Survey and rescue teams carry instruments, batteries and supplies over ground that no vehicle can cross. They need an unpowered load-carrying leg exoskeleton: a worn frame that leads the weight past the wearer's body to the ground while the wearer supplies balance and movement. There is nowhere to charge anything.

A university workshop will build the units and keep them running with general machine tools, so wear parts must be ordinary catalogue items or simple to make there. The wearer keeps his own boots and must be able to sit without taking the frame off. Packs, up to 250 mm deep, hang from a 12 mm round crossbar. Other loads hang in slings in front. Work is outdoors, in rain and dust.

| Need | Target or limit |
|---|---|
| Number a year | 20 |
| Load, about half in front and half behind | 100 kg |
| Pack alone | 65 kg |
| Own mass | 12 kg at most |
| Wearer, hip to knee | 380 to 420 mm |
| Wearer, knee to ankle | 410 to 450 mm |
| Wearer, hip breadth | 340 to 400 mm |
| Boot, width at heel | up to 95 mm |
| Width, standing with legs parallel | 700 mm at most |
| Hip movement | 80° forward, 10° back |
| Knee movement | 100° |
| Full load on one leg | held with the knee bent up to 30° |
| Broken control | leg still holds the load |
| Weather | rain and dust |
| Build cost | 6,000 euros |

## Design

### What one leg has to carry

The load weighs 981 N. When one foot lifts, the load's centre lies 230 mm inside the standing hip, so that hip sees 981 × 0.23 = 226 N m of roll. The wearer sways over his foot, and the moment fades to nothing at the ankle. With the thigh tilted 29°, 226 × sin 29° = 110 N m also twists the thigh.

At 30° of bend the hip-to-ankle line passes 96 mm from the knee pivot: 94 N m. I rate the knee at 125 N m, reached at about 39°.

### Choices that set the layout

| Question | Taken | Rejected |
|---|---|---|
| What holds the knee? | Ratchet | A brake of 60 mm radius needs 125 / (0.06 × 0.3) = 6.9 kN on one friction face, too much for a cable worked by the foot. A pivot behind the load line holds only a straight leg |
| What takes the hip's roll? | A stop between pelvis and leg | A cuff 243 mm below the hinge would press the thigh with 226 / 0.243 = 930 N |
| How is hip width set? | Two arms bolted in a beam | A one-piece U needs a new bend for each width |
| Frame material? | Aluminium tube | Carbon tube is lighter, but moulds and lay-up for 20 sets do not suit 6,000 euros |

### A frame behind, with the load on both sides

The beam lies 190 mm behind the hips. Its arms bolt at 420, 460 or 500 mm between hips, leaving 358 to 438 mm between the hip forks. Two uprights carry forks for the pack bar and hooks that pass under the wearer's arms.

With 47 kg on the hooks and 53 kg on the forks, the pull on these points nearly balances over the hips. A deep pack's own centre lies farther back, and as drawn the shoulder straps hold the difference. Each 25 × 2.5 mm upright bends with about 95 N m where it leaves its socket: 95,000 / 906 = 105 MPa, against some 240 MPa yield. That is at rest; shock and fatigue are still to be worked out.

### Roll that must not reach the wearer

The hip link has a horn that bears on an M10 screw 45 mm above the abduction hinge: 226 / 0.045 = 5.0 kN. A hard plate spreads this over a 22 × 25 mm polyurethane buffer, at 9 MPa. The screw touches 3° before the wearer's own stance, so his sway takes up the frame's flex without a knock.

Flexion turns under load at every step. Its bearings are 45 mm apart. At their height the roll is 226 × 830 / 875 = 214 N m, so they see 4.8 ± 0.5 kN. Plain bushes would drag with about 9.5 kN × 0.1 × 7.5 mm = 7 N m. Needle cups drag far less, and the worse one carries 5.3 kN against a static rating of 14.4 kN; their life under the swing needs its own sum. Abduction moves little, so it keeps plain bushes.

### A knee that locks when the heel lands

The pivot lies 12 mm behind the load line, so a standing load presses the knee straight. For a bent landing, a hook pawl drops into a sector of 60 mm radius with a tooth every 5°. The tooth takes 125 / 0.059 = 2.1 kN.

Two 6301 bearings, 44 mm apart, carry the sideways moment: about 111 / 0.044 + 490 = 3.0 kN on one. A 6301 is rated at about 4.2 kN static, a 6001 at only about 2.4 kN.

The wearer's heel presses a lever across the sole. Its spring gives about 235 N, so the paddle tip needs 235 × 46 / 54 = 200 N. Pressed, the lever slackens a cable and the pawl spring closes the lock. When the heel rises, the spring draws 6.4 mm of wire. The pawl needs 3.6 mm, which leaves 2.8 mm for slack. A lever on the belt frees the same pawl for sitting.

### Length, toe-out and the foot

Thigh and shank telescope, with pins at 15 mm pitch giving ±30 mm. The thigh also swivels, 5° in and 30° out. Before loading, a clamp locks it at the wearer's toe-out. I estimate its grip at 140 N m against the 110; this needs a test.

One sealed M12 rod end gives both ankle movements. The heel bracket stands beside the boot, over the plate's outer edge. Bringing the load to the boot's centreline would put 981 × 0.082 = 80 N m into the plate.

### Pieces for twenty sets a year

| Family | Material | Process and its demand |
|---|---|---|
| Beam, arms, uprights, hooks | 6061-T6 | Sawn or bent tube; welded joints notched to fit |
| Hip yokes, links, forks; knee cheeks; heel brackets | 7075-T6 | Milled; internal corners need cutter radii |
| Thigh and shank rods | 42CrMo4 tube | Drilled, ground, chromed |
| Sector, pawl | 42CrMo4 | Milled, hardened, bores ground |
| Abduction and knee pins | 42CrMo4 | Turned and ground |
| Flexion pins | 100Cr6 | Hardened to 60 HRC as a needle raceway |
| Lock covers | 5052-H32 | Laser cut and folded; open corners |
| Hip guards, fork hoods, shrouds, hand levers | PA12 | Powder printed; no mould to pay for |
| Back plate, cuff shells | PP | Cut flat; shells bent hot |
| Straps, covers, padding | Fabric, foam | Cut and sewn |

Bearings, rod ends, cable fittings, buckles and screws are bought.

### Cables, building and service

Each leg has two Bowden cables. The belt cable crosses the hip at its flexion axis, so a stride takes little length from it. Each wire's nipple rides in its own slot in the pawl, so neither wire pushes the other. M6 adjusters set the slack.

The frame is welded and coated first, then the arms, yokes and hip links go on. Each knee is built on its pin as a unit and slid onto the thigh rod. Shank, foot, cables and harness follow. The outer knee disc pulls off its standoffs to reach the lock cover, and a zip opens the pelvic cover over the width bolts.

### Check against the brief

| Target | Verdict |
|---|---|
| 20 a year | Not shown: no piece needs a mould or press tool, but the workshop's hours for 20 sets must be added up |
| 100 kg | Missed, and to be tested once stronger: the payload alone uses the hip's full 226 N m rating at 460 mm and is 9% over it, at 245 N m, at 500 mm; the frame's own 4.9 kg adds 11 N m, and the lifted leg up to 20 N m where the wearer does not carry it. Hip link, yoke, stop and swivel clamp must be made for the sum at 500 mm, 245 + 12 + 21 = 278 N m, and for shock on top |
| Pack alone, 65 kg | Missed, and to be tested once changed: the forks are rated 319 N each, but a pack 250 mm deep pulls the shoulder straps, and so the wearer, with 360 N. A device at the hips must lead this to the legs instead, and he must still lean forward to balance the pack |
| Mass 12 kg | Missed: frame and harness 4.9 + two legs of 4.37 = 13.6 kg estimated; a stronger hip and knee add more. Will the buyer accept that, or pay for carbon tube to save part of it? |
| Leg lengths | Met: 370 to 430 and 400 to 460 mm |
| Hip breadth | Met: 358 to 438 mm clear between the forks, less at least 5 mm a side where the belt cable passes |
| Boot heel | Met: strap ears 106 mm apart, about 101 mm between rivet heads |
| Width | Met: 590 mm at the widest setting |
| Hip movement | Met: 90° forward, 15° back |
| Knee movement | Met: 120° |
| Sitting | Hip and knee bend far enough; clearance over a seat is to be tried. A freed knee holds no load once bent, so the load must come off first. The belt lever stays open until pushed shut: it must spring shut when let go |
| Pack bar, 12 mm | Met: fork slots 14 mm wide, closed by pins |
| Wear parts | Bearings and buffers are catalogue items; sector, pawl, pins and rods need hardening, grinding or chroming, so the workshop must show that it can do these, or finished spares must go with each set |
| Load at 30° | Missed, and to be tested once the knee is stronger: 94 N m, or 101 N m at the longest setting; if the knee sinks one tooth to 35°, that becomes 120 N m, which leaves little of the 125 for shock, and none once the frame's own 4.9 kg and the lifted leg's 4.37 kg make it 131 |
| Broken control | Missed: the leg still holds with a broken cable or heel spring, but this is not assured with a broken pawl spring or a cable that jams while drawn. A second pawl with its own spring and wires, strong enough alone, must cover both |
| Rain and dust | To be tested once sealed: knee bearings and rod ends have their own seals, but the needle cups are open toward the hip link and need seal rings there |
| Cost | Not costed; aluminium tube, printed guards and bought bearings serve it, but the parts list must be priced before release |

Some limits remain. With the frame's own 4.9 kg and the lifted leg's 4.37 kg, one leg must not take the full load beyond about 36° of bend, or 33° at the longest setting. A high step breaks that rule, so the knee and the swivel clamp must be made for the deepest one found in trials, with shock; 60° at the longest setting already means 1,072 × 0.212 = 227 N m at the knee. A toe-only landing does not lock the knee, so stairs need the whole foot. A second paddle under the ball of the foot must lock it too; trials must show how far this hinders push-off, and that the pawl still frees before the leg swings. A loaded tooth stays engaged until the wearer straightens that knee. The back of the knee stays open because the shank sweeps through it; a folding gaiter must close it, stiff enough to keep fingers out and its own folds off the teeth. It must be tried at 120°, where the shank leaves those folds little room. The rim of the hip link's lower eye is the most stressed place and the first to inspect.

I have not yet drawn these changes into the model that follows; all but the carbon tube hold up its release, and so does the buyer's answer on the mass.

design.py (build123d, millimetres) builds the pieces and their assembly, and ends with product, the parts list, where each made piece names the folder of its shop programs. Part 1 of 4:

FILE: design.py
"""Passive load-carrying leg exoskeleton: six axes a leg, and ratchet knees that lock while the wearer's heel is down.

The wearer faces -x. Leg pieces are drawn for the left leg, whose outer side is -y.
"""
from collections import namedtuple
from math import acos, asin, atan2, cos, degrees, dist, pi, radians, sin, sqrt, tan

from build123d import *


LEFT, RIGHT = SIDES = (-1, 1)
X, Y, Z = Vector(1, 0, 0), Vector(0, 1, 0), Vector(0, 0, 1)
UP = (Align.CENTER, Align.CENTER, Align.MIN)
PITCH = {3: 0.5, 4: 0.7, 5: 0.8, 6: 1, 8: 1.25, 10: 1.5, 12: 1.75}
LEAD = 0.5  # lead-in of seats and pins
DOWEL_SEAT = 4.98  # grips a dowel ISO 2338 5 m6
NIPPLE_D, NIPPLE_HOLE = 6, 6.2  # the barrel at each end of a wire turns in its hole
# A hole from its mouth inward. Kinds: drilled, flat, reamed, blind reamed, bored, tapped, blind tapped.
Bore = namedtuple("Bore", "at along d depth kind lead", defaults=("drilled", 0))


def polar(r, angle):
    return r * cos(radians(angle)), r * sin(radians(angle))


def turned(x, y, angle):
    c, s = polar(1, angle)
    return x * c - y * s, x * s + y * c


def swung(at, centre, angle):
    x, y = turned(at[0] - centre[0], at[1] - centre[1], angle)
    return x + centre[0], y + centre[1]


def oblong(x0, x1, y0, y1, r=0):
    return [(x0, y0, r), (x1, y0, r), (x1, y1, r), (x0, y1, r)]


def bend_at(before, corner, after):
    """Where the arc of a corner (x, y, radius) starts and ends, and the way into it."""
    a, b, c = (Vector(p[:2]) for p in (before, corner, after))
    inward, onward = (b - a).normalized(), (c - b).normalized()
    reach = corner[2] * tan(radians(inward.get_angle(onward)) / 2)
    return b - inward * reach, b + onward * reach, inward


def beside(line, gap):
    """The line that runs gap to the left of this one."""
    points = [Vector(c[:2]) for c in line]
    ways = [(b - a).normalized() for a, b in zip(points, points[1:])]
    moved = []
    for point, (_, _, r), a, b in zip(points, line, [ways[0], *ways], [*ways, ways[-1]]):
        corner = point + Z.cross(a + b) * gap / (1 + a.dot(b))
        moved.append((corner.X, corner.Y, r and (r - gap if a.cross(b).Z > 0 else r + gap)))
    return moved


def cross_hole(centre, along, d, width, kind="drilled", lead=0):
    return Bore(Vector(centre) - along * width / 2, along, d, width, kind, lead)


def handed(bores, side):
    """The holes of a left piece, for its own side or mirrored for the right."""
    return [b._replace(at=Vector(b.at) - Y * (1 + side) * Vector(b.at).Y, along=b.along - Y * (1 + side) * b.along.Y) for b in bores]


# ---- Skeleton
HIP_HALF, HIP_DROP, THIGH, SHANK, ANKLE_Z = 230, 45, 400, 430, 135
KNEE_BACK = 12  # the pivot lies behind the load line, so weight holds the knee straight
ADDUCTION, ABDUCTION, EXTENSION, FLEXION, TURN_IN, TURN_OUT, KNEE_BEND = 3, 20, 15, 90, 5, 30, 120  # adduction as set: its stop screw gives 0 to 7
ANKLE_ROLL, TOE_UP, TOE_DOWN = 12, 40, 30  # a shod ankle ends its own travel first, so stairs and crouches put no load on the stops
LEAN, TOE_OUT, BACK_LEAN = {LEFT: 4, RIGHT: 1}, {LEFT: 6, RIGHT: 0}, 2
SPREAD = {s: degrees(acos(min(1, (HIP_DROP + (THIGH + SHANK) * cos(radians(LEAN[LEFT]))) / (HIP_DROP + (THIGH + SHANK) * cos(radians(LEAN[s])))))) for s in SIDES}
HIP_Z = ANKLE_Z + HIP_DROP + (THIGH + SHANK) * cos(radians(LEAN[LEFT]))

# ---- Pelvis
BEAM_X, BEAM_D, BEAM_WALL, BEAM_LENGTH = 190, 40, 3, 248
ARM_D, ARM_WALL, ARM_BEND, ARM_FRONT, ARM_END = 33.7, 4, 70, 28, 42
# The hips are set 420, 460 or 500 apart by fitted bolts in reamed holes; all holes of the arms stay inside the beam.
WIDTH_BOLTS, WIDTH_SPARE, WIDTH_PITCH, WIDTH_HOLE, YOKE_BOLTS = (52, 72), 112, 20, 8, (62, 75)
BEAM_HOLES = [cross_hole((0, s * y, 0), X, WIDTH_HOLE, BEAM_D, "reamed") for s in SIDES for y in (WIDTH_SPARE, *WIDTH_BOLTS)]
ARM_HOLES = [*(cross_hole((x, -HIP_HALF, 0), -Z, 6.4, ARM_D) for x in YOKE_BOLTS),
             *(cross_hole((BEAM_X, -WIDTH_BOLTS[0] - k * WIDTH_PITCH, 0), s * X, WIDTH_HOLE, ARM_D + 0.4, "reamed", 1) for k in range(3) for s in SIDES)]
COVER_R, COVER_TIP_R, COVER_T, COVER_FRONT, COVER_SAG, COVER_COLLAR = 45, 30, 1, 25, 7, 4
RIB_T, RIB_X, RIB_Y, LAGGING_BORE, LAGGING_GAP, ZIP_W, ZIP_L = 10, 105, 154, 54, 44, 24, 316  # the lagging leaves a gap at each upright

# ---- Back frame and hooks, from the beam's axis
TUBE_D, TUBE_WALL, UPRIGHT_Y, UPRIGHT_FOOT, UPRIGHT_TOP = 25, 2.5, 90, 21, 634
SOCKET_D, SOCKET_WALL, SOCKET_TOP, SOCKET_BOLTS = 30, 2.3, 88, (50, 76)
SOCKET_BORE, SOCKET_NECK, SOCKET_FOOT = SOCKET_D - 2 * SOCKET_WALL, 32, 38  # the thick foot leads the frame's moment into the beam's side walls
SOCKET_HEEL = 14  # the saddle's horns end blunt, and leave a groove that the weld fills
UPRIGHT_SOCKET = [(SOCKET_NECK, SOCKET_TOP), (SOCKET_NECK, 33), (SOCKET_FOOT, 25), (SOCKET_FOOT, SOCKET_HEEL), (SOCKET_BORE, SOCKET_HEEL), (SOCKET_BORE, SOCKET_TOP)]
RUNG_D, RUNG_WALL, RUNGS = 20, 1.5, (345, 479, 613)  # the shoulder straps are looped round the top one
SLEEVE_D, SLEEVE_WALL, SLEEVE_Z, SLEEVE_BOLTS = 32, 3.3, (197, 306), (220, 250)
HOOK_Z, HOOK_Y, HOOK_BEND, HOOK_DROOP, HOOK_RISE = 286, 225, 75, 4.5, 80
HOOK_START, HOOK_RUN, HOOK_TIP, HOOK_SOCKET, HOOK_BOLT = 17, 302, 128, 58, 35
PLATE_SCREWS, CHEST_Z = (450, 603), 158
# A bracket on each socket's upper bolt holds the belt and the pad's foot, so that no further hole weakens the uprights where they bend most
BELT_SCREW_Y, BELT_BRACKET_W, BELT_BRACKET_T, BELT_BRACKET_EDGE = 50, 22, 3, 10
FORK_D, FORK_H, FORK_SLOT, FORK_FLOOR, FORK_BORE, FORK_SPIGOT = 30, 44, 14, 10, 14, 46
TOP_FORK = [(0, 0), (FORK_BORE, 0), (FORK_BORE, -FORK_SPIGOT), (17.7, -FORK_SPIGOT), (19.7, 1 - FORK_SPIGOT), (19.7, 0), (FORK_D, 0), (FORK_D, FORK_H - 1), (FORK_D - 2, FORK_H), (0, FORK_H)]
# A pack's hanger bar lies across both forks under two ball-lock pins, free to turn, and the pack leans on the cross members. The top pad screws cross-bolt the spigots
FORK_PIN_Z, FORK_PIN_HEAD = 31, (11, 14)
FORK_HOLES = [cross_hole((0, 0, FORK_PIN_Z), X, 6.1, FORK_D), cross_hole((0, 0, PLATE_SCREWS[-1] - UPRIGHT_TOP), X, 5.5, TUBE_D)]
SOCKET_HOLES = [cross_hole((0, 0, 0), Y, BEAM_D, SOCKET_FOOT + 2), *(cross_hole((0, 0, z), Y, 6.4, SOCKET_NECK) for z in SOCKET_BOLTS)]
RUNG_SADDLES = [cross_hole((0, s * UPRIGHT_Y, 0), Z, TUBE_D, RUNG_D + 2) for s in SIDES]
SLEEVE_HOLES = [cross_hole((0, 0, z), Y, 6.4, SLEEVE_D) for z in SLEEVE_BOLTS]
HOOK_SOCKET_HOLES = [cross_hole((0, 0, 0), Y, SLEEVE_D, SOCKET_D + 2), cross_hole((0, 0, HOOK_BOLT), Y, 8.2, SOCKET_D)]
UPRIGHT_HOLES = [*(cross_hole((0, 0, z), Y, 6.4, TUBE_D) for z in SOCKET_BOLTS + SLEEVE_BOLTS), cross_hole((0, 0, CHEST_Z), Y, 5.5, TUBE_D),
                 *(cross_hole((0, 0, z), X, 5.5, TUBE_D) for z in PLATE_SCREWS)]

# ---- Hip
BUSH = dict(bore=15, d=17, length=9, flange=23, lip=1)  # ISO 3547 flanged bush
LINK_T, LINK_R, HIP_PLAY, PIVOT_WASHER = 22, 14, 0.1, 2
# On one leg the link's horn bears on the stop screw with 5 kN, through a hard plate that rocks flat on a polyurethane buffer (9 MPa) in the horn's pocket.
# The screw is set to touch 3 degrees before the wearer's own stance: his sway then takes up the frame's wind-up, and the load neither drops nor strikes.
STOP_R, STOP_FACE, STOP_SCREW, STOP_NUT = 45, -15, (10, 25), 5
STOP_PLATE, HIP_BUFFER, STOP_PAD, FORK_PAD = (LINK_T, 31, 4), (LINK_T, 25, 4), (10, 8, 4), (24, 14, 2)
HORN_FLOOR, HORN_LIP, HORN_POCKET, HORN_TIP = STOP_FACE + STOP_PLATE[2] + HIP_BUFFER[2], STOP_FACE + 2, (STOP_R - 16, STOP_R + 16), 63.5
YOKE_FACE = LINK_T / 2 + BUSH["lip"] + HIP_PLAY
YOKE_FRONT, YOKE_REAR, YOKE_R, YOKE_ROOT, YOKE_SPIGOT_D, YOKE_END = -18, 24, 17, 3, 25.4, 84  # the spigot is bonded with epoxy; the bolts clock it and back it up
BRIDGE_Y, BRIDGE_Z, SKIRT_T, SKIRT_Z, BAY_CORNER = (-34, -20.5), (16, 57), 2.5, -4, 6.5  # the bridge joins the yoke's two cheeks; its skirt shuts in the abduction stop
YOKE_OUTLINE = [(BRIDGE_Y[0], SKIRT_Z, 3), (-9, -YOKE_R, YOKE_R), (YOKE_R, -YOKE_R, YOKE_R), (YOKE_R, 12, YOKE_R), (-13, BRIDGE_Z[1], 8), (BRIDGE_Y[0], BRIDGE_Z[1], 1)]
SPUR_TIP = (-28, BRIDGE_Z[0] - STOP_PAD[2])  # as it meets its pad under the bridge
HIP_GUARD_T, HIP_GUARD_SCREWS = 1.6, [(-27, 23), (-27, 51)]
HIP_GUARD_ROOM = [(17.5, 3, 0), (26, 14, 6), (26, 66, 6), (BRIDGE_Y[0] + HIP_GUARD_T, 66, 7), (BRIDGE_Y[0] + HIP_GUARD_T, BRIDGE_Z[0], 0)]
HIP_PIN = dict(d=14.96, length=38.2, head=20)  # of the abduction hinge; it goes into the yoke with thread lock, and seats on its shoulder
PIN_HEAD, PIN_THREAD, PIN_SOLID, PIN_RELIEF, PIN_KEY, PIN_SEAT = 3.5, 15, 6, (7.7, 3), (6, 5), 20
YOKE_HOLES = [Bore((YOKE_FRONT, 0, 0), X, BUSH["bore"], PIN_SEAT - YOKE_FRONT, "bored", LEAD), Bore((PIN_SEAT, 0, 0), X, 10, 18, "blind tapped"),
              *(Bore((YOKE_FRONT, y, z), X, 4, 7.5, "blind tapped") for y, z in HIP_GUARD_SCREWS), Bore((YOKE_END, 0, 0), -X, 14, 38, "flat"),
              Bore((0, BRIDGE_Y[1], STOP_R), -Y, STOP_SCREW[0], BRIDGE_Y[1] - BRIDGE_Y[0], "tapped"), *(cross_hole((x, 0, 0), -Z, 6.4, YOKE_SPIGOT_D) for x in YOKE_BOLTS)]
# The flexion pin is pressed into the link and runs in a closed needle cup in each ear, 45 apart: 5.3 kN on one leg, against a static rating of 14.4
NEEDLE_CUP = dict(bore=15.03, d=21, length=16, depth=13.3)  # ISO 3245, BK 1516
FLEXION_PIN, FLEXION_SEAT, CUP_SEAT, THRUST_WASHER = dict(d=15, bore=8, length=56), 14.97, 20.96, (26, 15.2, 1)
LINK_HOLES = [cross_hole((0, 0, 0), -X, BUSH["d"], LINK_T, "reamed", LEAD), cross_hole((0, 0, -HIP_DROP), Y, FLEXION_SEAT, 2 * LINK_R, "reamed", LEAD)]
HIP_FORK_R, HIP_FORK_GAP, HIP_FORK_FLOOR, HIP_FORK_CROWN, HIP_FORK_ROOT = 15.5, 2 * (LINK_R + THRUST_WASHER[2] + HIP_PLAY), 17, 29, 3
HIP_FORK_W = HIP_FORK_GAP + 2 * NEEDLE_CUP["length"]
BARREL_D, BARREL_END, BARREL_FILLET, FLOOR_PAD_X, FRONT_LOBE, REAR_LOBE = 30, 56, 5, 8, (3, 10), (4, 15)
# The hood turns with the fork and keeps fingers from the rear lobe; its lip lies so many degrees above the level
HOOD_R, HOOD_LIP, HOOD_FOOT, HOOD_SCREW = 22.3, 43, -27, (23, -21)

# ---- Thigh, down from the flexion axis
ROD_D, ROD_WALL, ROD_PLAY, ROD_Z, ROD_PIN_Z = 22, 2, 0.06, (-245, -22), -44
LENGTH_PITCH, LENGTH_PIN_Z, SWIVEL_PIN_Z, PIN_D, PIN_HOLE = 15, -106, -151, 5.95, 6.1  # thigh and shank are each set two holes shorter or longer
HIP_FORK_HOLES = [cross_hole((0, 0, 0), Y, CUP_SEAT, HIP_FORK_W, "reamed", LEAD), Bore((0, 0, -BARREL_END), Z, ROD_D, BARREL_END + ROD_Z[1], "bored", LEAD),
                  cross_hole((0, 0, ROD_PIN_Z), -X, DOWEL_SEAT, BARREL_D, "reamed"), *(Bore((HIP_FORK_R, s * HOOD_SCREW[0], HOOD_SCREW[1]), -X, 4, 7.5, "blind tapped") for s in SIDES)]
THIGH_ROD_HOLES = [cross_hole((0, 0, ROD_PIN_Z), X, 5.2, ROD_D), *(cross_hole((0, 0, LENGTH_PIN_Z - k * LENGTH_PITCH), X, PIN_HOLE, ROD_D) for k in range(-2, 6))]
CLAMP_W, CLAMP_H, SLIT, PINCH_X, PINCH_Z = 52, 47, 1.5, 19.5, 14
CLAMP_T, LENGTH_CLAMP_Z, CUFF_CLAMP_Z = 36, -112, -233
# The upper clamp grips the rod with its top half and the tube with its lower half. Its lower screw (12 N m) locks the swivel at the wearer's toe-out and holds 140 N m,
# against 110 from a knee bent 60 degrees under load; the foot then turns in the ankle's ball. Slackened, for walking unloaded, it leaves the swivel free
LOCK_X, CROSS_SLIT_X, ROD_GRIP_T, CLAMP_STEP = 20.5, 4, 28, 3
THIGH_TUBE_D, THIGH_TUBE_WALL = 30, 2
SWIVEL_FLANGE, SWIVEL_SEAT, SWIVEL_PRESS, SWIVEL_L, SWIVEL_SLOT = 2, 26.5, 26.55, 12, 6.4
SWIVEL_BUSH = [(ROD_D + 1, -SWIVEL_L), (SWIVEL_PRESS - 1, -SWIVEL_L), (SWIVEL_PRESS, LEAD - SWIVEL_L), (SWIVEL_PRESS, 0), (THIGH_TUBE_D, 0),
               (THIGH_TUBE_D, SWIVEL_FLANGE), (ROD_D + 1, SWIVEL_FLANGE), (ROD_D, SWIVEL_FLANGE - LEAD), (ROD_D, LEAD - SWIVEL_L)]
THIGH_TUBE_TOP = LENGTH_CLAMP_Z - SWIVEL_FLANGE
SWIVEL_SLOT_L = THIGH_TUBE_D * sin(radians((TURN_IN + TURN_OUT) / 2) + asin(PIN_D / THIGH_TUBE_D))
SWIVEL_MID = (TURN_OUT - TURN_IN) / 2
CAP_D, CAP_L, CAP_FLOOR, CAP_BORE, CAP_VENT = 25.7, 12, 1.5, 21.87, 18
LINK_PIN_GRIP, LENGTH_PIN_GRIP, CLIP_GROOVE, PIN_TIP, PIN_CAP = THIGH_TUBE_D + 0.4, CLAMP_W + 0.4, (5, 0.8), 2.2, (10, 2)


def pinch_hole(x, z, d, t=CLAMP_T):
    return [Bore((-x, -t / 2, z), Y, d + 0.5, t / 2, "flat"), Bore((-x, 0, z), Y, d, t / 2, "tapped")]


LENGTH_CLAMP_HOLES = [Bore((0, 0, CLAMP_H / 2), -Z, ROD_D, CLAMP_H / 2, "reamed", LEAD), Bore((0, 0, -CLAMP_H / 2), Z, THIGH_TUBE_D + 0.06, CLAMP_H / 2, "bored", LEAD),
                      *pinch_hole(LOCK_X, PINCH_Z, 6, ROD_GRIP_T), *pinch_hole(LOCK_X, -PINCH_Z, 6), cross_hole((0, 0, LENGTH_PIN_Z - LENGTH_CLAMP_Z), -X, PIN_HOLE, CLAMP_W)]
CUFF_CLAMP_HOLES = [cross_hole((0, 0, 0), -Z, THIGH_TUBE_D, CLAMP_H, "bored", LEAD), *pinch_hole(PINCH_X, -PINCH_Z, 5), *pinch_hole(PINCH_X, PINCH_Z, 5),
                    *(Bore((x, CLAMP_T / 2, 0), -Y, 5, 9, "blind tapped") for x in (-PINCH_X, PINCH_X))]

# ---- Knee, from its pivot
LEG_X, CHEEK_GAP, CHEEK_T, CHEEK_TOP = -KNEE_BACK, 36, 4, 107
CHEEK_IN, CHEEK_OUT = CHEEK_GAP / 2, CHEEK_GAP / 2 + CHEEK_T
BEARING_BORE, BEARING_D, BEARING_W, BEARING_RACE, BEARING_Y, BOSS_D, LIP_D, LIP_T = 12, 37, 12, 19.5, 16, 45, 32, 1.5  # 6301-2RS
BEARING_SEAT, SECTOR_BORE, CIRCLIP_Y = 36.98, 13.98, BEARING_Y + BEARING_W + 0.1  # the seat is 37 N7
LOCK_T, SECTOR_R, TOOTH_ROOT, TOOTH_PITCH, TOOTH_LAND = 10, 60, 54.5, 5, 0.5
KNEE_PIN_D, KNEE_SEAT_D, KNEE_PIN_BORE, KNEE_PIN_ENDS, KNEE_RELIEF, CIRCLIP = 12.01, 14.01, 6, (-31, 35), (25, 28), (11.5, 1.1)  # groove for DIN 471
HUB_D, HUB_NECK, HUB_RIM = 25, 17, 2  # the nut (30 N m) clamps the sector between the pin's collar and the spacer, whose faces carry the leg's sideways moment
KNEE_PIN_OUTER = [(8, KNEE_PIN_ENDS[1]), (10, KNEE_PIN_ENDS[1] - 1), (10, KNEE_RELIEF[0]), (KNEE_PIN_D - 1, KNEE_RELIEF[0]), (KNEE_PIN_D, KNEE_RELIEF[0] - LEAD),
                  (KNEE_PIN_D, LOCK_T / 2 - LEAD), (KNEE_SEAT_D - 1, LOCK_T / 2 - LEAD), (KNEE_SEAT_D, LOCK_T / 2 - 2 * LEAD), (KNEE_SEAT_D, -LOCK_T / 2), (HUB_D, -LOCK_T / 2)]
KNEE_PIN_INNER = [(KNEE_PIN_D - 1, KNEE_PIN_ENDS[0]), (KNEE_PIN_D, KNEE_PIN_ENDS[0] + LEAD), (KNEE_PIN_D, 0.1 - BEARING_Y), (HUB_NECK, 0.1 - BEARING_Y), (HUB_D, -LOCK_T / 2 - HUB_RIM)]
KNEE_SPACER, KNEE_SPACER_BORE = [(HUB_NECK, BEARING_Y), (HUB_D, LOCK_T / 2 + HUB_RIM), (HUB_D, LOCK_T / 2)], 12.2
TOOTH_FILLET = 1.05  # the teeth are milled, not wire-cut
PAWL_ANGLE, PAWL_TIP, PAWL_LIFT, BACKLASH = 98, 57.8, 8, 0.6  # the backlash lets the pawl drop in before the knee meets its buffer
PAWL_PIVOT = turned(56, -50, PAWL_ANGLE)  # inside the line of the tooth's force, so load draws the hook in
POST_D, POST_BORE, POST_R, BUFFER_D = 9.95, 6.2, 48, 16
STOP_POST = polar(POST_R, PAWL_ANGLE - BACKLASH + KNEE_BEND + degrees(asin(BUFFER_D / 2 / POST_R)))
STEM_FRONT, STEM_END, STEM_SCREWS = STOP_POST[0] + BUFFER_D / 2, -86, (-57, -77)
SECTOR_HOLES = [cross_hole((0, 0, 0), Y, SECTOR_BORE, LOCK_T, "reamed", LEAD), cross_hole((-7, 0, -27), Y, 16, LOCK_T),
                *(cross_hole((LEG_X, 0, z), Y, 8.2, LOCK_T) for z in STEM_SCREWS)]
TAIL_X, WIRE_Z, RETURN_Z, HORN_TOP, SPRING_SEAT, SPRING_SEAT_D = (30, 49), 88, 77, 83, 2, 8.3
# Each nipple lies at the end of a slot, so either wire lifts the pawl without pushing the other. The heel wire's nipple swings evenly over the pivot, and keeps its wire straight.
NIPPLE_AT, HEEL_NIPPLE_AT, NIPPLE_SLOT, LOST_MOTION = (16, 77), (40, WIRE_Z), 6.6, PAWL_LIFT + 1
PAWL_HOLES = [cross_hole((PAWL_PIVOT[0], 0, PAWL_PIVOT[1]), Y, 10, LOCK_T, "reamed", LEAD), Bore((NIPPLE_AT[0] - 1.3, 0, HORN_TOP), -Z, 5, 5.5, "flat"),
              Bore((TAIL_X[1], 0, WIRE_Z), -X, 5, 8, "flat"), Bore((TAIL_X[1], 0, RETURN_Z), -X, SPRING_SEAT_D, SPRING_SEAT, "flat")]
BLOCK_X, BLOCK_Z, BLOCK_SCREWS = (70, 80), (71, 103), [(75, 77), (75, 97)]
NIP_GUARD = [(54, 39.5, 1), (51, 42, 1), (BLOCK_X[0], 64, 8.5)]  # a tongue of the block ends 6 from the teeth, ahead of the pawl
BLOCK_HOLES = [Bore((BLOCK_X[1], 0, WIRE_Z), -X, 6, BLOCK_X[1] - BLOCK_X[0], "tapped"), Bore((BLOCK_X[0], 0, RETURN_Z), X, SPRING_SEAT_D, SPRING_SEAT, "flat"),
               *(Bore((x, s * CHEEK_IN, z), -s * Y, 4, 9.2, "blind tapped") for s in SIDES for x, z in BLOCK_SCREWS)]
KNEE_SOCKET_Z, KNEE_SOCKET_FLOOR, NECK_D, NECK_TOP, LUG_Z = (83, 104), 86, 35, 140, 96
KNEE_SOCKET_FOOT = (-42, -29, 59)  # front, rear and underside
KNEE_SOCKET_BOLTS = [(LEG_X, 95), (-35.5, 88), (-35.5, 66)]
CHEEK_BOLTS = [*KNEE_SOCKET_BOLTS, PAWL_PIVOT, STOP_POST]
KNEE_SOCKET_HOLES = [*(cross_hole((x, 0, z), Y, 6.2, CHEEK_GAP) for x, z in KNEE_SOCKET_BOLTS), Bore((LEG_X, 0, NECK_TOP), -Z, THIGH_TUBE_D + 0.1, NECK_TOP - KNEE_SOCKET_FLOOR, "bored", LEAD),
                     Bore((NIPPLE_AT[0], 0, KNEE_SOCKET_Z[1]), -Z, 6, KNEE_SOCKET_Z[1] - LUG_Z, "tapped")]
DISC_D, DISC_T, RIM_T, RIM_DEPTH, STANDOFF_L = 214, 2, 2, 10, 14
# Clips bonded to the disc's back snap over the standoffs' heads; the disc pulls off to reach the lock cover
STANDOFF = [(9, 0), (9, 6), (10, 6.3), (10, STANDOFF_L - 1), (9, STANDOFF_L)]
DISC_CLIP = [(24, STANDOFF_L), (24, STANDOFF_L - 1.4), (12.7, STANDOFF_L - 1.4), (12.7, 4), (10.3, 4), (9.2, 5.2), (9.2, 6), (10.3, 6.3), (10.3, STANDOFF_L)]
STANDOFFS, LOCK_COVER_SCREWS = [(-61, 44), (26, 33), (-40, -18)], [(31, 100), (58, 100)]
GUARD_D, GUARD_T, GUARD_SCREWS = 170, 1.5, [(-53, 12), (-15, -29), (33, 50)]  # keeps the trouser leg out of the ratchet
SHROUD_R, SHROUD_T, SHROUD_W, SHROUD_ARC, SHROUD_EYE, BUFFER_L = 64, 1.6, 35.4, (121, 232), 15, 30  # covers the teeth as they come round to the front; the rear stays open for the shank
STAY_TOP, STAY_FOOT, STAY_W, STAY_EYE, STAY_T = (LEG_X - PINCH_X, THIGH + CUFF_CLAMP_Z - PINCH_Z), (-69, 69), 6, 13, 2
CHEEK_HOLES = [Bore((0, -BEARING_Y, 0), -Y, BEARING_SEAT, BEARING_W, "bored", LEAD), Bore((0, -BEARING_Y - BEARING_W, 0), -Y, LIP_D, LIP_T, "bored"),
               *(Bore((x, -CHEEK_IN, z), -Y, d, CHEEK_T) for d, places in ((6.2, CHEEK_BOLTS), (4.5, STANDOFFS), (5.5, [STAY_FOOT])) for x, z in places),
               *(Bore((x, -CHEEK_IN, z), -Y, 4, CHEEK_T, "tapped") for x, z in LOCK_COVER_SCREWS + GUARD_SCREWS),
               *(Bore((x, -CHEEK_OUT, z), Y, 4.5, CHEEK_T, lead=2.25) for x, z in BLOCK_SCREWS)]
BOX_X, BOX_TOP, BOX_T, BOX_SKIRT, BOX_CHIN, BOX_WALL, BOX_NOTCH, BOX_HOLE = (8, 97), CHEEK_TOP + 2, 1, 74, 22, 41, (14, 10), 4.8
KNUCKLE_W, KNUCKLE_T, KNUCKLE_Z, KNUCKLE_ROUND, KNUCKLE_PIN_Z = 31, 30.4, (-124, -48), -92, -104
PAWL_SPRING = dict(wire=1.1, outer=8, active_coils=10, free_length=34, fitted_length=BLOCK_X[0] - TAIL_X[1] + 2 * SPRING_SEAT)  # 41 N, 23 N at the heel wire

# ---- Shank, down from the knee on the load line
SHANK_TUBE_D, SHANK_TUBE_Z, SHANK_SLIT = 25, (-245, -90), 32
SHANK_ROD_D, SHANK_ROD_WALL, SHANK_ROD_Z, SHANK_PIN_Z, END_PIN_Z = 20, 1.5, (-350, -140), -195, -340
SHANK_CLAMP_D, SHANK_CLAMP_Z, SHANK_EAR, SHANK_PINCH_Y, SHANK_PINCH_Z = 30, (-245, -183), (18, 24), 18.5, (-214, -236)
GUIDE_Y, GUIDE_W, GUIDE_Z, GROMMET = 19, 11, (-224, -204), (7, 5.2, 24)
COLLAR_D, COLLAR_Z, END_NECK_D, END_Z, STUD_L, JAM_NUT = 26, (-358, -328), 20, -374, 45, 6
KNUCKLE_HOLES = [*(b for z in STEM_SCREWS for b in (Bore((0, -KNUCKLE_T / 2, z), Y, 8.2, KNUCKLE_T / 2 - LOCK_T / 2), Bore((0, LOCK_T / 2, z), Y, 8, KNUCKLE_T / 2 - LOCK_T / 2, "tapped"))),
                 Bore((0, 0, KNUCKLE_Z[0]), Z, SHANK_TUBE_D + 0.1, SHANK_TUBE_Z[1] - KNUCKLE_Z[0], "bored", LEAD), cross_hole((0, 0, KNUCKLE_PIN_Z), -X, DOWEL_SEAT, BARREL_D, "reamed")]
SHANK_TUBE_HOLES = [cross_hole((0, 0, KNUCKLE_PIN_Z), X, 5.2, SHANK_TUBE_D), cross_hole((0, 0, SHANK_PIN_Z), X, PIN_HOLE, SHANK_TUBE_D)]
SHANK_ROD_HOLES = [cross_hole((0, 0, END_PIN_Z), X, 5.2, SHANK_ROD_D), *(cross_hole((0, 0, SHANK_PIN_Z + k * LENGTH_PITCH), X, PIN_HOLE, SHANK_ROD_D) for k in range(-2, 3))]
SHANK_CLAMP_HOLES = [Bore((0, 0, SHANK_CLAMP_Z[1]), -Z, SHANK_TUBE_D, SHANK_CLAMP_Z[1] - SHANK_CLAMP_Z[0], "reamed", LEAD), Bore((0, -GUIDE_Y, GUIDE_Z[1]), -Z, GROMMET[0], GUIDE_Z[1] - GUIDE_Z[0]),
                     cross_hole((0, 0, SHANK_PIN_Z), X, PIN_HOLE, SHANK_CLAMP_D),
                     *(b for z in SHANK_PINCH_Z for b in (Bore((-SHANK_EAR[0] / 2, SHANK_PINCH_Y, z), X, 5.5, SHANK_EAR[0] / 2, "flat"), Bore((0, SHANK_PINCH_Y, z), X, 5, SHANK_EAR[0] / 2, "tapped")))]
SHANK_END_HOLES = [cross_hole((0, 0, END_PIN_Z), X, DOWEL_SEAT, COLLAR_D, "reamed")]

# ---- Ankle and foot, from the floor under the ankle
ROD_END = dict(bore=12, ball=22.2, ball_w=16, head=32, head_w=12, neck=17.5, base=22, length=50, thread=22)  # ISO 12240-4 series K, M12
TREAD_T, FOOT_PLATE_T, FOOT_Y = 3, 5, 82
SOLE = TREAD_T + FOOT_PLATE_T
PLATE_FRONT, TOE_SOLE_REAR, TOE_BEND = -181, -185, 30  # the plate runs under the ball of the foot, where the floor takes the leg's roll at push-off; the toe ahead of it bends
WEB_T, WEB_REAR, WINDOW = 6, 28, (-14, 8, 42, 86)
BASE_T, BASE_X, BASE_TOP, BASE_SCREWS, BASE_NOTCH = 14, (-56, 38), 26, (-48, -32, 4, 30), (16, 32)
CLEVIS_GAP, CLEVIS_W, CLEVIS_LOW, CLEVIS_FLOOR, CLEVIS_R = 24.4, 35, 109, 115, 17.8  # the rod end's neck meets the round ears at the end of its roll
ANKLE_PIN, ANKLE_STACK, ANKLE_SLEEVE, RING = dict(d=11.96, length=CLEVIS_W - 0.5, head=18), CLEVIS_W + 0.2, 15, (26, 19, 6)  # the spacers go in from outside, through the ears
ANKLE_DOWEL, ANKLE_DOWEL_SEAT, ANKLE_BUFFER_D, BUFFER_EYE, BUFFER_FILLET = 8, 7.98, 14, 7.5, 6.5  # grips a dowel ISO 8734 8 m6
BUFFERS = [(x, ANKLE_Z + z) for x, z in (turned(s * (ROD_END["neck"] + ANKLE_BUFFER_D) / 2, 24, angle) for s, angle in ((-1, TOE_UP), (1, -TOE_DOWN)))]
# The heel lever is a treadle across the sole, which the leg's load passes by. 200 N of the wearer's own weight, more than a snug strap gives, press its paddle flush; the wire is then slack,
# and the knee locks at whatever angle it lands. As his heel lifts, before the knee bends, the heel spring raises the paddle 7.5 and draws the wire 6.4
WIRE_X, WIRE_Y, HEEL_RISE = -17, 27, 8
LEVER_PIVOT, LEVER_EYE, LEVER_W, LEVER_WAIST = (19, SOLE + ANKLE_DOWEL / 2), 8, 20, 12  # the dowel lies on the plate, under the outer strap ear
PADDLE_REAR, PADDLE_Y, LEVER_PAD_Y, LEVER_NIPPLE_Z, HEEL_SPRING_Z = 32, (46, 73), -6, 23.5, 29
LEVER_BUSH = dict(bore=8.04, d=10, length=7.5, flange=15, lip=1)  # ISO 3547 flanged bush
LEVER_BAY = LEVER_W + 2 * (LEVER_BUSH["lip"] + 0.2)
HEEL_SPRING = dict(wire=2.2, outer=14, active_coils=21, free_length=96, fitted_length=62)  # 235 N pressed, 190 N lifted
LEVER_HOLES = [cross_hole((0, *LEVER_PIVOT), X, LEVER_BUSH["d"], LEVER_W, "reamed", LEAD), cross_hole((0, -WIRE_Y, LEVER_NIPPLE_Z), X, NIPPLE_HOLE, LEVER_W),
               Bore((0, -WIRE_Y, HEEL_SPRING_Z + SPRING_SEAT), -Z, HEEL_SPRING["outer"] + 1, SPRING_SEAT, "flat"), Bore((0, -WIRE_Y, HEEL_SPRING_Z), -Z, 5, HEEL_SPRING_Z - LEVER_NIPPLE_Z, "flat")]
LUG_REACH, LUG_H, LUG_POST, LUG_POST_D, LUG_SCREW_X, LUG_FOOT, LUG_NOSE = WIRE_Y - WEB_T / 2, 11, 38, 8.8, 14, 5, 7
ADJUSTER_LUG_Z = HEEL_SPRING_Z + HEEL_SPRING["fitted_length"] + LUG_H / 2
LUG_HOLES = [Bore((0, 0, LUG_H / 2), -Z, 6, LUG_H, "blind tapped"), Bore((0, 0, -LUG_H / 2 - LUG_POST), Z, 4, LUG_POST), *(Bore((s * LUG_SCREW_X, LUG_REACH, 0), -Y, 4.5, LUG_FOOT) for s in SIDES)]
BRACKET_HOLES = [cross_hole((0, 0, ANKLE_Z), Y, ANKLE_SLEEVE, CLEVIS_W, "reamed", LEAD), *(cross_hole((x, 0, z), Y, ANKLE_DOWEL_SEAT, CLEVIS_W, "reamed") for x, z in BUFFERS),
                 *(cross_hole((WIRE_X + s * LUG_SCREW_X, 0, ADJUSTER_LUG_Z), Y, 4, WEB_T, "tapped") for s in SIDES), *(Bore((x, 0, SOLE), Z, 5, 12.5, "blind tapped") for x in BASE_SCREWS)]
EAR_HALF, EAR_L, EAR_H, EAR_T, EAR_FOOT, EAR_ROOT, EAR_CORNER = 53, 68, 53, 3, (18, 11), 2, 12  # a heel 100 wide goes between the rivets
EAR_SCREW, EAR_EYE, EAR_ARCH, RIVET_HOLE, RIVET_PITCH, STRAP_PLATE = (28, 9), (21, 43), 17, 4.2, 14, (36, 28, 2)
EAR_GROOVE = (CLEVIS_W + 5.5, ANKLE_DOWEL + 0.1)  # shuts in the heel lever's dowel
EAR_SCREWS = [(WIRE_X + a * EAR_SCREW[0], FOOT_Y + b * (EAR_HALF + EAR_SCREW[1])) for b in SIDES for a in SIDES]
TOE_X, TOE_HALF, TOE_TOP, INSTEP_TILT, INSTEP_RISE, HEEL_TILT, HEEL_REACH = -155, 52, 74, 38, 85, 18, 49
EAR_EYES = [(s * (EAR_EYE[0] - x), EAR_EYE[1] - z) for s in SIDES for z, x in ((0, 0), polar(RIVET_PITCH, INSTEP_TILT))]
EAR_HOLES = [*(Bore((x, EAR_T, z), -Y, RIVET_HOLE, EAR_T) for x, z in EAR_EYES), *(Bore((s * EAR_SCREW[0], EAR_SCREW[1], 0), Z, 5, EAR_FOOT[1], "tapped") for s in SIDES)]
SOLE_OUTLINE = [(50, -14, 8), (50, 126, 20), (22, 136, 6), (20, 155, 5), (-54, 155, 5), (-58, 134, 6), (-185, 146, 150),
                (-256, 118, 50), (-256, 48, 48), (-190, 18, 130), (-86, 20, 12), (-60, -14, 8)]
# The plate is lightened under arch and heel. The toe strap goes down through two slots and under it; the tread covers strap and screw heads
PLATE_WINDOWS = [oblong(-120, -38, 68, 116, 10), oblong(-24, 36, 88, 122, 8), oblong(26, 40, 40, 76, 6)]
TOE_SLOT, TOE_RECESS = (42, 5.5), 1.6
PLATE_SINKS = [Bore((x, y, 0), Z, 5.5, FOOT_PLATE_T, lead=2.85) for x, y in (*((x, 0) for x in BASE_SCREWS), *EAR_SCREWS)]

# ---- Pad, belt, harness and cuffs. A strap is its line (x, y, radius), the two faces' distances to the left of it, and its width.
Strap = namedtuple("Strap", "line near far width holes", defaults=((),))
WEBBING, NARROW, MEDIUM, WIDE, BUCKLE_L, BUCKLE_T, BUCKLE_GAP = 1.5, 25, 38, 50, 44, 10, 12
FOLD, TAIL = 5 * WEBBING, 70  # each strap end goes round a ladder lock of its buckle and lies back on itself, with this much to let out
SPACER_L, BACK_PLATE_T, BACK_FOAM_T, BACK_COVER_T, BACK_PAD, BACK_PAD_Z, BACK_PAD_R, BACK_EDGE = 4, 2, 20, 1, (200, 576), 332, 16, 7
PAD_SPACER, HEM_W, HEM_FOOT, TEE_HOLE = 5, 22, 72, 6.5  # the cover's hem lies behind the plate, under the spacers and the belt
HEM_X = -TUBE_D / 2 - PAD_SPACER
BACK_PLATE_X = HEM_X - BACK_COVER_T
BACK_FACE = BACK_PLATE_X - BACK_PLATE_T - BACK_FOAM_T - BACK_COVER_T
BACK_SCREWS = [(s * UPRIGHT_Y, z - BACK_PAD_Z) for s in SIDES for z in PLATE_SCREWS]
BELT_SCREWS = [(s * BELT_SCREW_Y, SOCKET_BOLTS[1] - BACK_PAD_Z) for s in SIDES]
TEE_NUT = dict(barrel=6.4, length=5.5, flange=15, t=1.2)
LUMBAR_PAD, LUMBAR_Z = (120, 84, 25), 97
# The belt is 910 round inside and is drawn in to 790 or let out to 1100; each cuff is 565, and goes from 490 to 650
BELT_Z, BELT_HALF, BELT_FRONT, BELT_REAR, BELT_R, BELT_LEAVES, PADDING = 85, 150, -342, BACK_FACE - LUMBAR_PAD[2], 110, 18, 8
LEG_LOOP_D, LEG_LOOP_Y, LEG_LOOP_DROP = 8, 22, 200
CHEST_TILT, CHEST_DEPTH, SHOULDER_Y, SHOULDER_STRAP_Y, SHOULDER_BUCKLE, FACING = 17, 345, 78, 62, 60, 0.5
CUFF_HALF, CUFF_R, CUFF_Z, CUFF_STRAP_Z, SHELL_T, WRAP_Z = (92, 78), 50, -198, -188, 2, -171
CUFF_SIDE = CLAMP_T / 2 + SHELL_T + WEBBING
CUFF_Y = CUFF_SIDE + CUFF_HALF[1]


def parted(line, length):
    """The two parts of a line that is cut at a length from its start. Its first bend is a quarter turn to the right."""
    start, end, inward = bend_at(*line[:3])
    r = line[1][2]
    angle = (length - dist(line[0][:2], (start.X, start.Y))) / r
    if not 0 < angle < pi / 2:
        k, cut = (1, start + inward * angle * r) if angle <= 0 else (2, end + inward.cross(Z) * (angle - pi / 2) * r)
        return [*line[:k], (cut.X, cut.Y, 0)], [(cut.X, cut.Y, 0), *line[k:]]
    onward, before = inward.rotate(Axis.Z, -degrees(angle)), start + inward * r * tan(angle / 2)
    cut = before + onward * r * tan(angle / 2)
    after = cut + onward * r * tan(pi / 4 - angle / 2)
    return ([line[0], (before.X, before.Y, r), (cut.X + onward.X, cut.Y + onward.Y, 0)],
            [(cut.X - onward.X, cut.Y - onward.Y, 0), (after.X, after.Y, r), *line[2:]])


def threaded(line, tail=TAIL):
    """The line with its first end led round a buckle's bar."""
    back = parted(beside(line, FOLD), tail)[0]
    return [*back[:0:-1], (*back[0][:2], FOLD / 2), (*line[0][:2], FOLD / 2), *line[1:]]


def both_halves(half, middle=0):
    return half + [(x, 2 * middle - y, r) for x, y, r in reversed(half)]


def on_chest(height, r=0):
    x, z = turned(-CHEST_DEPTH, height, -CHEST_TILT)
    return x, z + CHEST_Z, r


COLLARBONE, CREST = on_chest(235, 120), (-125, 590, 70)
LIFTER_LEAVES = tuple(0.2 * a + 0.8 * b for a, b in zip(COLLARBONE, CREST))
LIFTER_X, CHEST_X, CHEST_Y = -54, -CHEST_DEPTH - PADDING / 2 - WEBBING, UPRIGHT_Y + TUBE_D / 2
INSTEP_Y = EAR_HALF + EAR_T
BELT_LINE = [(BELT_FRONT, BUCKLE_GAP, 0), (BELT_FRONT, BELT_HALF, 125), (BELT_REAR, BELT_HALF, BELT_R)]
BELT_TURN = BELT_REAR - BELT_R * (1 - tan(radians(BELT_LEAVES / 2)))  # the strap leaves its pad here and runs behind the back plate
BELT_FACING = Strap(both_halves(parted(BELT_LINE, 72)[1]), -FACING, 0, 120)  # pads end short of their buckles, so that the straps can be drawn in
LEG_LOOP_END = (*parted(BELT_LINE, 120)[1][0][:2], 5 - BELT_FACING.width / 2)  # on the belt's lower edge
BELT_PAD = BELT_FACING._replace(near=-FACING - 6, far=-FACING)
BELT = Strap(both_halves([*threaded(BELT_LINE, 2 * TAIL)[:-1], (BELT_TURN, BELT_HALF, BELT_R), (HEM_X, BELT_HALF - (HEM_X - BELT_TURN) * tan(radians(BELT_LEAVES)), 3)]), 0, WEBBING, WIDE,
             [cross_hole((HEM_X, s * BELT_SCREW_Y, SOCKET_BOLTS[1] - BELT_Z), X, TEE_HOLE, 4) for s in SIDES])
BRACKET_FRONT, BRACKET_REACH = HEM_X + WEBBING, UPRIGHT_Y - SOCKET_NECK / 2 - BELT_SCREW_Y  # from the frame bolt, on the socket's inner side
BELT_BRACKET = Strap([(BRACKET_FRONT, BRACKET_REACH + BELT_BRACKET_EDGE, 0), (BRACKET_FRONT, 0, 2 * BELT_BRACKET_T), (BELT_BRACKET_EDGE, 0, 0)], 0, BELT_BRACKET_T, BELT_BRACKET_W,
                     [Bore((0, 0, 0), Y, TEE_HOLE, BELT_BRACKET_T), Bore((BRACKET_FRONT, BRACKET_REACH, 0), X, TEE_HOLE, BELT_BRACKET_T)])
BELT_TAIL = Strap([(0, 15, 0), (0, -22, 12), (-18, -45, 30), (-20, -170, 0)], -WEBBING, 0, NARROW)  # pull tab on the belt's left end
SHOULDER_FACING = Strap([on_chest(-22), COLLARBONE, CREST, (BACK_FACE - PADDING / 2, 545, 60), (BACK_FACE - PADDING / 2, 465, 0)], PADDING / 2 - FACING, PADDING / 2, 70)
SHOULDER_PAD = SHOULDER_FACING._replace(near=-PADDING / 2 - FACING, far=PADDING / 2 - FACING)
SHOULDER_LINE = [on_chest(SHOULDER_BUCKLE + BUCKLE_GAP), COLLARBONE, LIFTER_LEAVES]
LOOP_R, LOOP_TOP = RUNG_D / 2, RUNGS[-1] + RUNG_D / 2
SHOULDER_LOOP = [(LIFTER_X - 4, LOOP_TOP, 10), (LOOP_R, LOOP_TOP, LOOP_R), (LOOP_R, LOOP_TOP - RUNG_D, LOOP_R), (-LOOP_R, LOOP_TOP - RUNG_D, LOOP_R),
                 (-LOOP_R, LOOP_TOP - 0.2, 3), (LIFTER_X, LOOP_TOP - 0.2, 0)]  # its end is bar-tacked to the strap over 40
SHOULDER_STRAP = Strap(threaded(beside(SHOULDER_LINE, PADDING / 2)) + SHOULDER_LOOP, 0, WEBBING, NARROW)
SHOULDER_TAB = Strap([(BUCKLE_L, -FOLD, 0), (BUCKLE_GAP, -FOLD, FOLD / 2), (BUCKLE_GAP, 0, FOLD / 2), (SHOULDER_BUCKLE + MEDIUM / 2, 0, 0)], -WEBBING, 0, NARROW)
CHEST_STRAP = Strap(threaded([(CHEST_X, BUCKLE_GAP, 0), (CHEST_X, 178, 64), (-80, 178, 50), (-28, CHEST_Y, 10), (15, CHEST_Y, 0)]), 0, WEBBING, MEDIUM,
                    [cross_hole((0, CHEST_Y, 0), Y, 5.5, 4)])
CUFF_LINE = [(CUFF_HALF[0], CUFF_Y - BUCKLE_GAP, 0), (CUFF_HALF[0], CUFF_SIDE, CUFF_R), (-CUFF_HALF[0], CUFF_SIDE, CUFF_R)]
CUFF_FACING = Strap(both_halves(parted(CUFF_LINE, 50)[1], CUFF_Y), -FACING, 0, 110,
                    [cross_hole((a * PINCH_X, CUFF_SIDE, b * (CUFF_CLAMP_Z - CUFF_Z)), Y, 12, 12) for a in SIDES for b in SIDES])
CUFF_PAD = CUFF_FACING._replace(near=-FACING - 4, far=-FACING)
CUFF_STRAP = Strap(both_halves(threaded(CUFF_LINE), CUFF_Y), 0, WEBBING, WIDE)
SHELL_X, SHELL_WING = CUFF_HALF[0] - CUFF_R * (1 - tan(radians(20))), polar(27, 40)
CUFF_SHELL = Strap([(SHELL_X + SHELL_WING[0], CUFF_SIDE + SHELL_WING[1], 0), (SHELL_X, CUFF_SIDE, CUFF_R), (-SHELL_X, CUFF_SIDE, CUFF_R),
                    (-SHELL_X - SHELL_WING[0], CUFF_SIDE + SHELL_WING[1], 0)], WEBBING, WEBBING + SHELL_T, 90,
                   [cross_hole((x, CLAMP_T / 2, CUFF_CLAMP_Z - CUFF_Z), Y, 5.5, 6) for x in (-PINCH_X, PINCH_X)])
THIGH_WRAP = Strap([(50, CLAMP_T / 2, 0), (35, CLAMP_T / 2, 5), (37, -17, 22), (-37, -17, 22), (-35, CLAMP_T / 2, 5), *beside(CUFF_SHELL.line, CUFF_SHELL.far)[2:]], 0, 2, 63)
TOE_STRAP = Strap(both_halves(threaded([(TOE_TOP, -BUCKLE_GAP, 0), (TOE_TOP, -TOE_HALF, 25), (TREAD_T + TOE_RECESS, -TOE_HALF, 3)])), 0, WEBBING, MEDIUM)
INSTEP_STRAP = Strap(threaded([(BUCKLE_GAP, INSTEP_RISE, 0), (INSTEP_Y, INSTEP_RISE, 25), (INSTEP_Y, -RIVET_PITCH - 8, 0)], 95), 0, WEBBING, MEDIUM,
                     [cross_hole((INSTEP_Y, z, 0), X, RIVET_HOLE, 4) for z in (0, -RIVET_PITCH)])
HEEL_STRAP = Strap(both_halves([(-11, INSTEP_Y, 0), (HEEL_REACH, INSTEP_Y, 36)]), 0, WEBBING, NARROW,
                   [cross_hole((0, s * INSTEP_Y, 0), Y, RIVET_HOLE, 4) for s in SIDES])  # of fixed length: the instep strap draws the heel into it
KEEPERS, KEEPER_WIRE = (44, 60), 2.5
ADJUSTER_THREAD, ADJUSTER_HEAD, ADJUSTER_OUT = 14, 10, 5

# ---- Hand lever, which frees the knee for sitting; x runs down the belt and y out from it
# It lies sunk between walls, and a ball detent holds it shut or open: 13 N at its tip. A pawl that carries load stays in until the wearer straightens that knee.
HAND_LEVER_X, HAND_PIVOT, HAND_ARM, HAND_SWING, HAND_TIP, HAND_TOP = -205, (0, 20), 12, 26, -50, 26
HAND_T, HAND_GAP, HAND_W, HAND_FLOOR, HAND_X, HAND_BLOCK = 10, 10.5, 18, 2.4, (-64, 26), (11, 15)
HAND_WIRE_Y = HAND_PIVOT[1] - HAND_ARM
HAND_NIPPLE_AT = swung((0, HAND_WIRE_Y), HAND_PIVOT, HAND_SWING / 2)
DETENT_AT, DETENT_BALL, DETENT_DIMPLE, DETENT_BORE = (-22, HAND_PIVOT[1]), 5, 3.5, 5.4
DETENT_SPRING = dict(wire=0.8, outer=4.8, active_coils=7, free_length=12.7, fitted_length=10.5)
DETENT_Z = HAND_T / 2 + sqrt(DETENT_BALL ** 2 - DETENT_DIMPLE ** 2) / 2
DETENT_SPRING_Z = DETENT_Z + sqrt(DETENT_BALL ** 2 - (DETENT_SPRING["outer"] - 2 * DETENT_SPRING["wire"]) ** 2) / 2
DETENT_FLOOR = DETENT_SPRING_Z + DETENT_SPRING["fitted_length"]


# ---- Features
def outline(corners, plane=Plane.XY):
    """A closed sketch through corners (x, y, radius)."""
    bends = [bend_at(corners[i - 1], corner, corners[(i + 1) % len(corners)]) for i, corner in enumerate(corners)]
    with BuildSketch(plane) as sketch:
        with BuildLine():
            for i, (start, end, inward) in enumerate(bends):
                if start != bends[i - 1][1]:
                    Line(bends[i - 1][1], start)
                if start != end:
                    TangentArc(start, end, tangent=inward)
        make_face()
    return sketch.sketch


def slab(corners, plane, start, end, mode=Mode.ADD):
    extrude(outline(corners, plane.offset(start)), amount=end - start, dir=plane.z_dir, mode=mode)


def spin(profile, mode=Mode.ADD):
    """Revolves (diameter, z) about Z."""
    with BuildSketch(Plane.XZ) as sketch:
        Polygon([(d / 2, z) for d, z in profile], align=None)
    revolve(sketch.sketch, Axis.Z, mode=mode)


def boss(at, along, d, length, mode=Mode.ADD):
    with Locations(Plane(at, z_dir=along)):
        Cylinder(d / 2, length, align=UP, mode=mode)

def spigot(plane, d, length, root):
    """A boss on the plane, with a fillet round its foot."""
    with BuildSketch(Plane(plane.origin, x_dir=plane.x_dir, z_dir=-plane.y_dir)) as sketch:
        with BuildLine():
            Polyline((d / 2, root), (d / 2, length), (0, length), (0, 0), (d / 2 + root, 0))
            TangentArc((d / 2 + root, 0), (d / 2, root), tangent=(-1, 0))
        make_face()
    revolve(sketch.sketch, Axis(plane.origin, plane.z_dir))


def hexagon(across, start, end, mode=Mode.ADD):
    slab([(*polar(across / sqrt(3), a), 0) for a in range(0, 360, 60)], Plane.XY, start, end, mode)


def tube(d, bore, start, end, along=Z):
    boss(along * start, along, d, end - start)
    boss(along * start, along, bore, end - start, Mode.SUBTRACT)


def tap_drill_depth(bore):
    return bore.depth + 2 * PITCH[bore.d]


def drill(bores):
    for b in bores:
        boss(b.at, b.along, b.d, b.depth, Mode.SUBTRACT)
        if b.kind == "blind tapped":
            boss(b.at, b.along, b.d - PITCH[b.d], tap_drill_depth(b), Mode.SUBTRACT)
        if b.lead:
            with Locations(Plane(b.at, z_dir=b.along)):
                Cone(b.d / 2 + b.lead, b.d / 2, b.lead, align=UP, mode=Mode.SUBTRACT)


def band(strap):
    with BuildPart() as part:
        slab(beside(strap.line, strap.near) + beside(strap.line, strap.far)[::-1], Plane.XY, -strap.width / 2, strap.width / 2)
        drill(strap.holes)
    return part.part


def ring(d, bore, length):
    with BuildPart() as part:
        tube(d, bore, 0, length)
    return part.part


def other_hand(piece):
    with BuildPart() as part:
        mirror(piece, about=Plane.XZ)
    return part.part


# ---- Pelvis
def make_pelvic_beam():
    with BuildPart() as part:
        tube(BEAM_D, BEAM_D - 2 * BEAM_WALL, -BEAM_LENGTH / 2, BEAM_LENGTH / 2, Y)
        drill(BEAM_HOLES)
    return part.part


def make_pelvic_arm():
    with BuildPart() as part:
        with BuildLine():
            FilletPolyline((ARM_FRONT, -HIP_HALF), (BEAM_X, -HIP_HALF), (BEAM_X, -ARM_END), radius=ARM_BEND)
        with BuildSketch(Plane((ARM_FRONT, -HIP_HALF, 0), x_dir=Y, z_dir=X)):
            Circle(ARM_D / 2)
            Circle(ARM_D / 2 - ARM_WALL, mode=Mode.SUBTRACT)
        sweep()
        drill(ARM_HOLES)
    return part.part


def half_bolster(inset, collar=0):
    """The upper half of the pelvic cover's body: a U of round section that tapers toward the hips."""
    r, tip, bend_x, bend_y = COVER_R - inset, COVER_TIP_R - inset, BEAM_X - ARM_BEND, HIP_HALF - ARM_BEND
    with BuildPart() as part:
        with BuildSketch():
            with BuildLine():
                Polyline((COVER_FRONT, HIP_HALF + tip), (COVER_FRONT, HIP_HALF), (bend_x, HIP_HALF), (bend_x, HIP_HALF + r))
                TangentArc((bend_x, HIP_HALF + r), (COVER_FRONT, HIP_HALF + tip), tangent=(-1, 0))
            make_face()
        revolve(axis=Axis((0, HIP_HALF, 0), X))
        with BuildSketch(Plane((bend_x, HIP_HALF, 0), x_dir=Y, z_dir=X)):
            Circle(r)
        revolve(axis=Axis((bend_x, bend_y, 0), -Z), revolution_arc=90)
        mirror(about=Plane.XZ)
        with BuildSketch(Plane((BEAM_X, 0, 0), x_dir=X, z_dir=-Y)):
            Circle(r)
        extrude(amount=bend_y, both=True)
        split(bisect_by=Plane.XY)
        for s in SIDES if collar else ():
            boss((BEAM_X - 1, s * UPRIGHT_Y, 0), Z, SOCKET_NECK + 4 - 2 * inset, COVER_R + collar)
    return part.part


def pelvic_cover(collar):
    with BuildPart() as part:
        add(half_bolster(0, collar))
        add(half_bolster(COVER_T, collar), mode=Mode.SUBTRACT)
    return part.part


def make_lower_pelvic_cover():
    return pelvic_cover(0)


def make_upper_pelvic_cover():
    return pelvic_cover(COVER_COLLAR)


def make_foam_rib():
    with BuildPart() as part:
        Cylinder(LAGGING_BORE / 2, RIB_T)
        with Locations((COVER_SAG, 0)):
            Hole(ARM_D / 2 + 0.05)
    return part.part


# ---- Back frame
def make_upright_socket():
    with BuildPart() as part:
        spin(UPRIGHT_SOCKET)
        drill(SOCKET_HOLES)
    return part.part


def make_hook_socket():
    with BuildPart() as part:
        tube(SOCKET_D, SOCKET_BORE, 0, HOOK_SOCKET)
        drill(HOOK_SOCKET_HOLES)
    return part.part


def make_hook_sleeve():
    with BuildPart() as part:
        tube(SLEEVE_D, SLEEVE_D - 2 * SLEEVE_WALL, *SLEEVE_Z)
        drill(SLEEVE_HOLES)
    return part.part


def make_upright():
    with BuildPart() as part:
        tube(TUBE_D, TUBE_D - 2 * TUBE_WALL, UPRIGHT_FOOT, UPRIGHT_TOP)
        drill(UPRIGHT_HOLES)
    return part.part


def make_cross_member():
    with BuildPart() as part:
        tube(RUNG_D, RUNG_D - 2 * RUNG_WALL, -UPRIGHT_Y, UPRIGHT_Y, Y)
        drill(RUNG_SADDLES)
    return part.part


def make_top_fork():
    with BuildPart() as part:
        spin(TOP_FORK)
        slab(oblong(-FORK_SLOT / 2, FORK_SLOT / 2, -FORK_D, FORK_D), Plane.XY, FORK_FLOOR, FORK_H, Mode.SUBTRACT)
        drill(FORK_HOLES)
    return part.part


def hook_holes(side):
    return [cross_hole((0, side * HOOK_BOLT, 0), -Z.rotate(Axis.Y, HOOK_DROOP), 8.2, TUBE_D)]
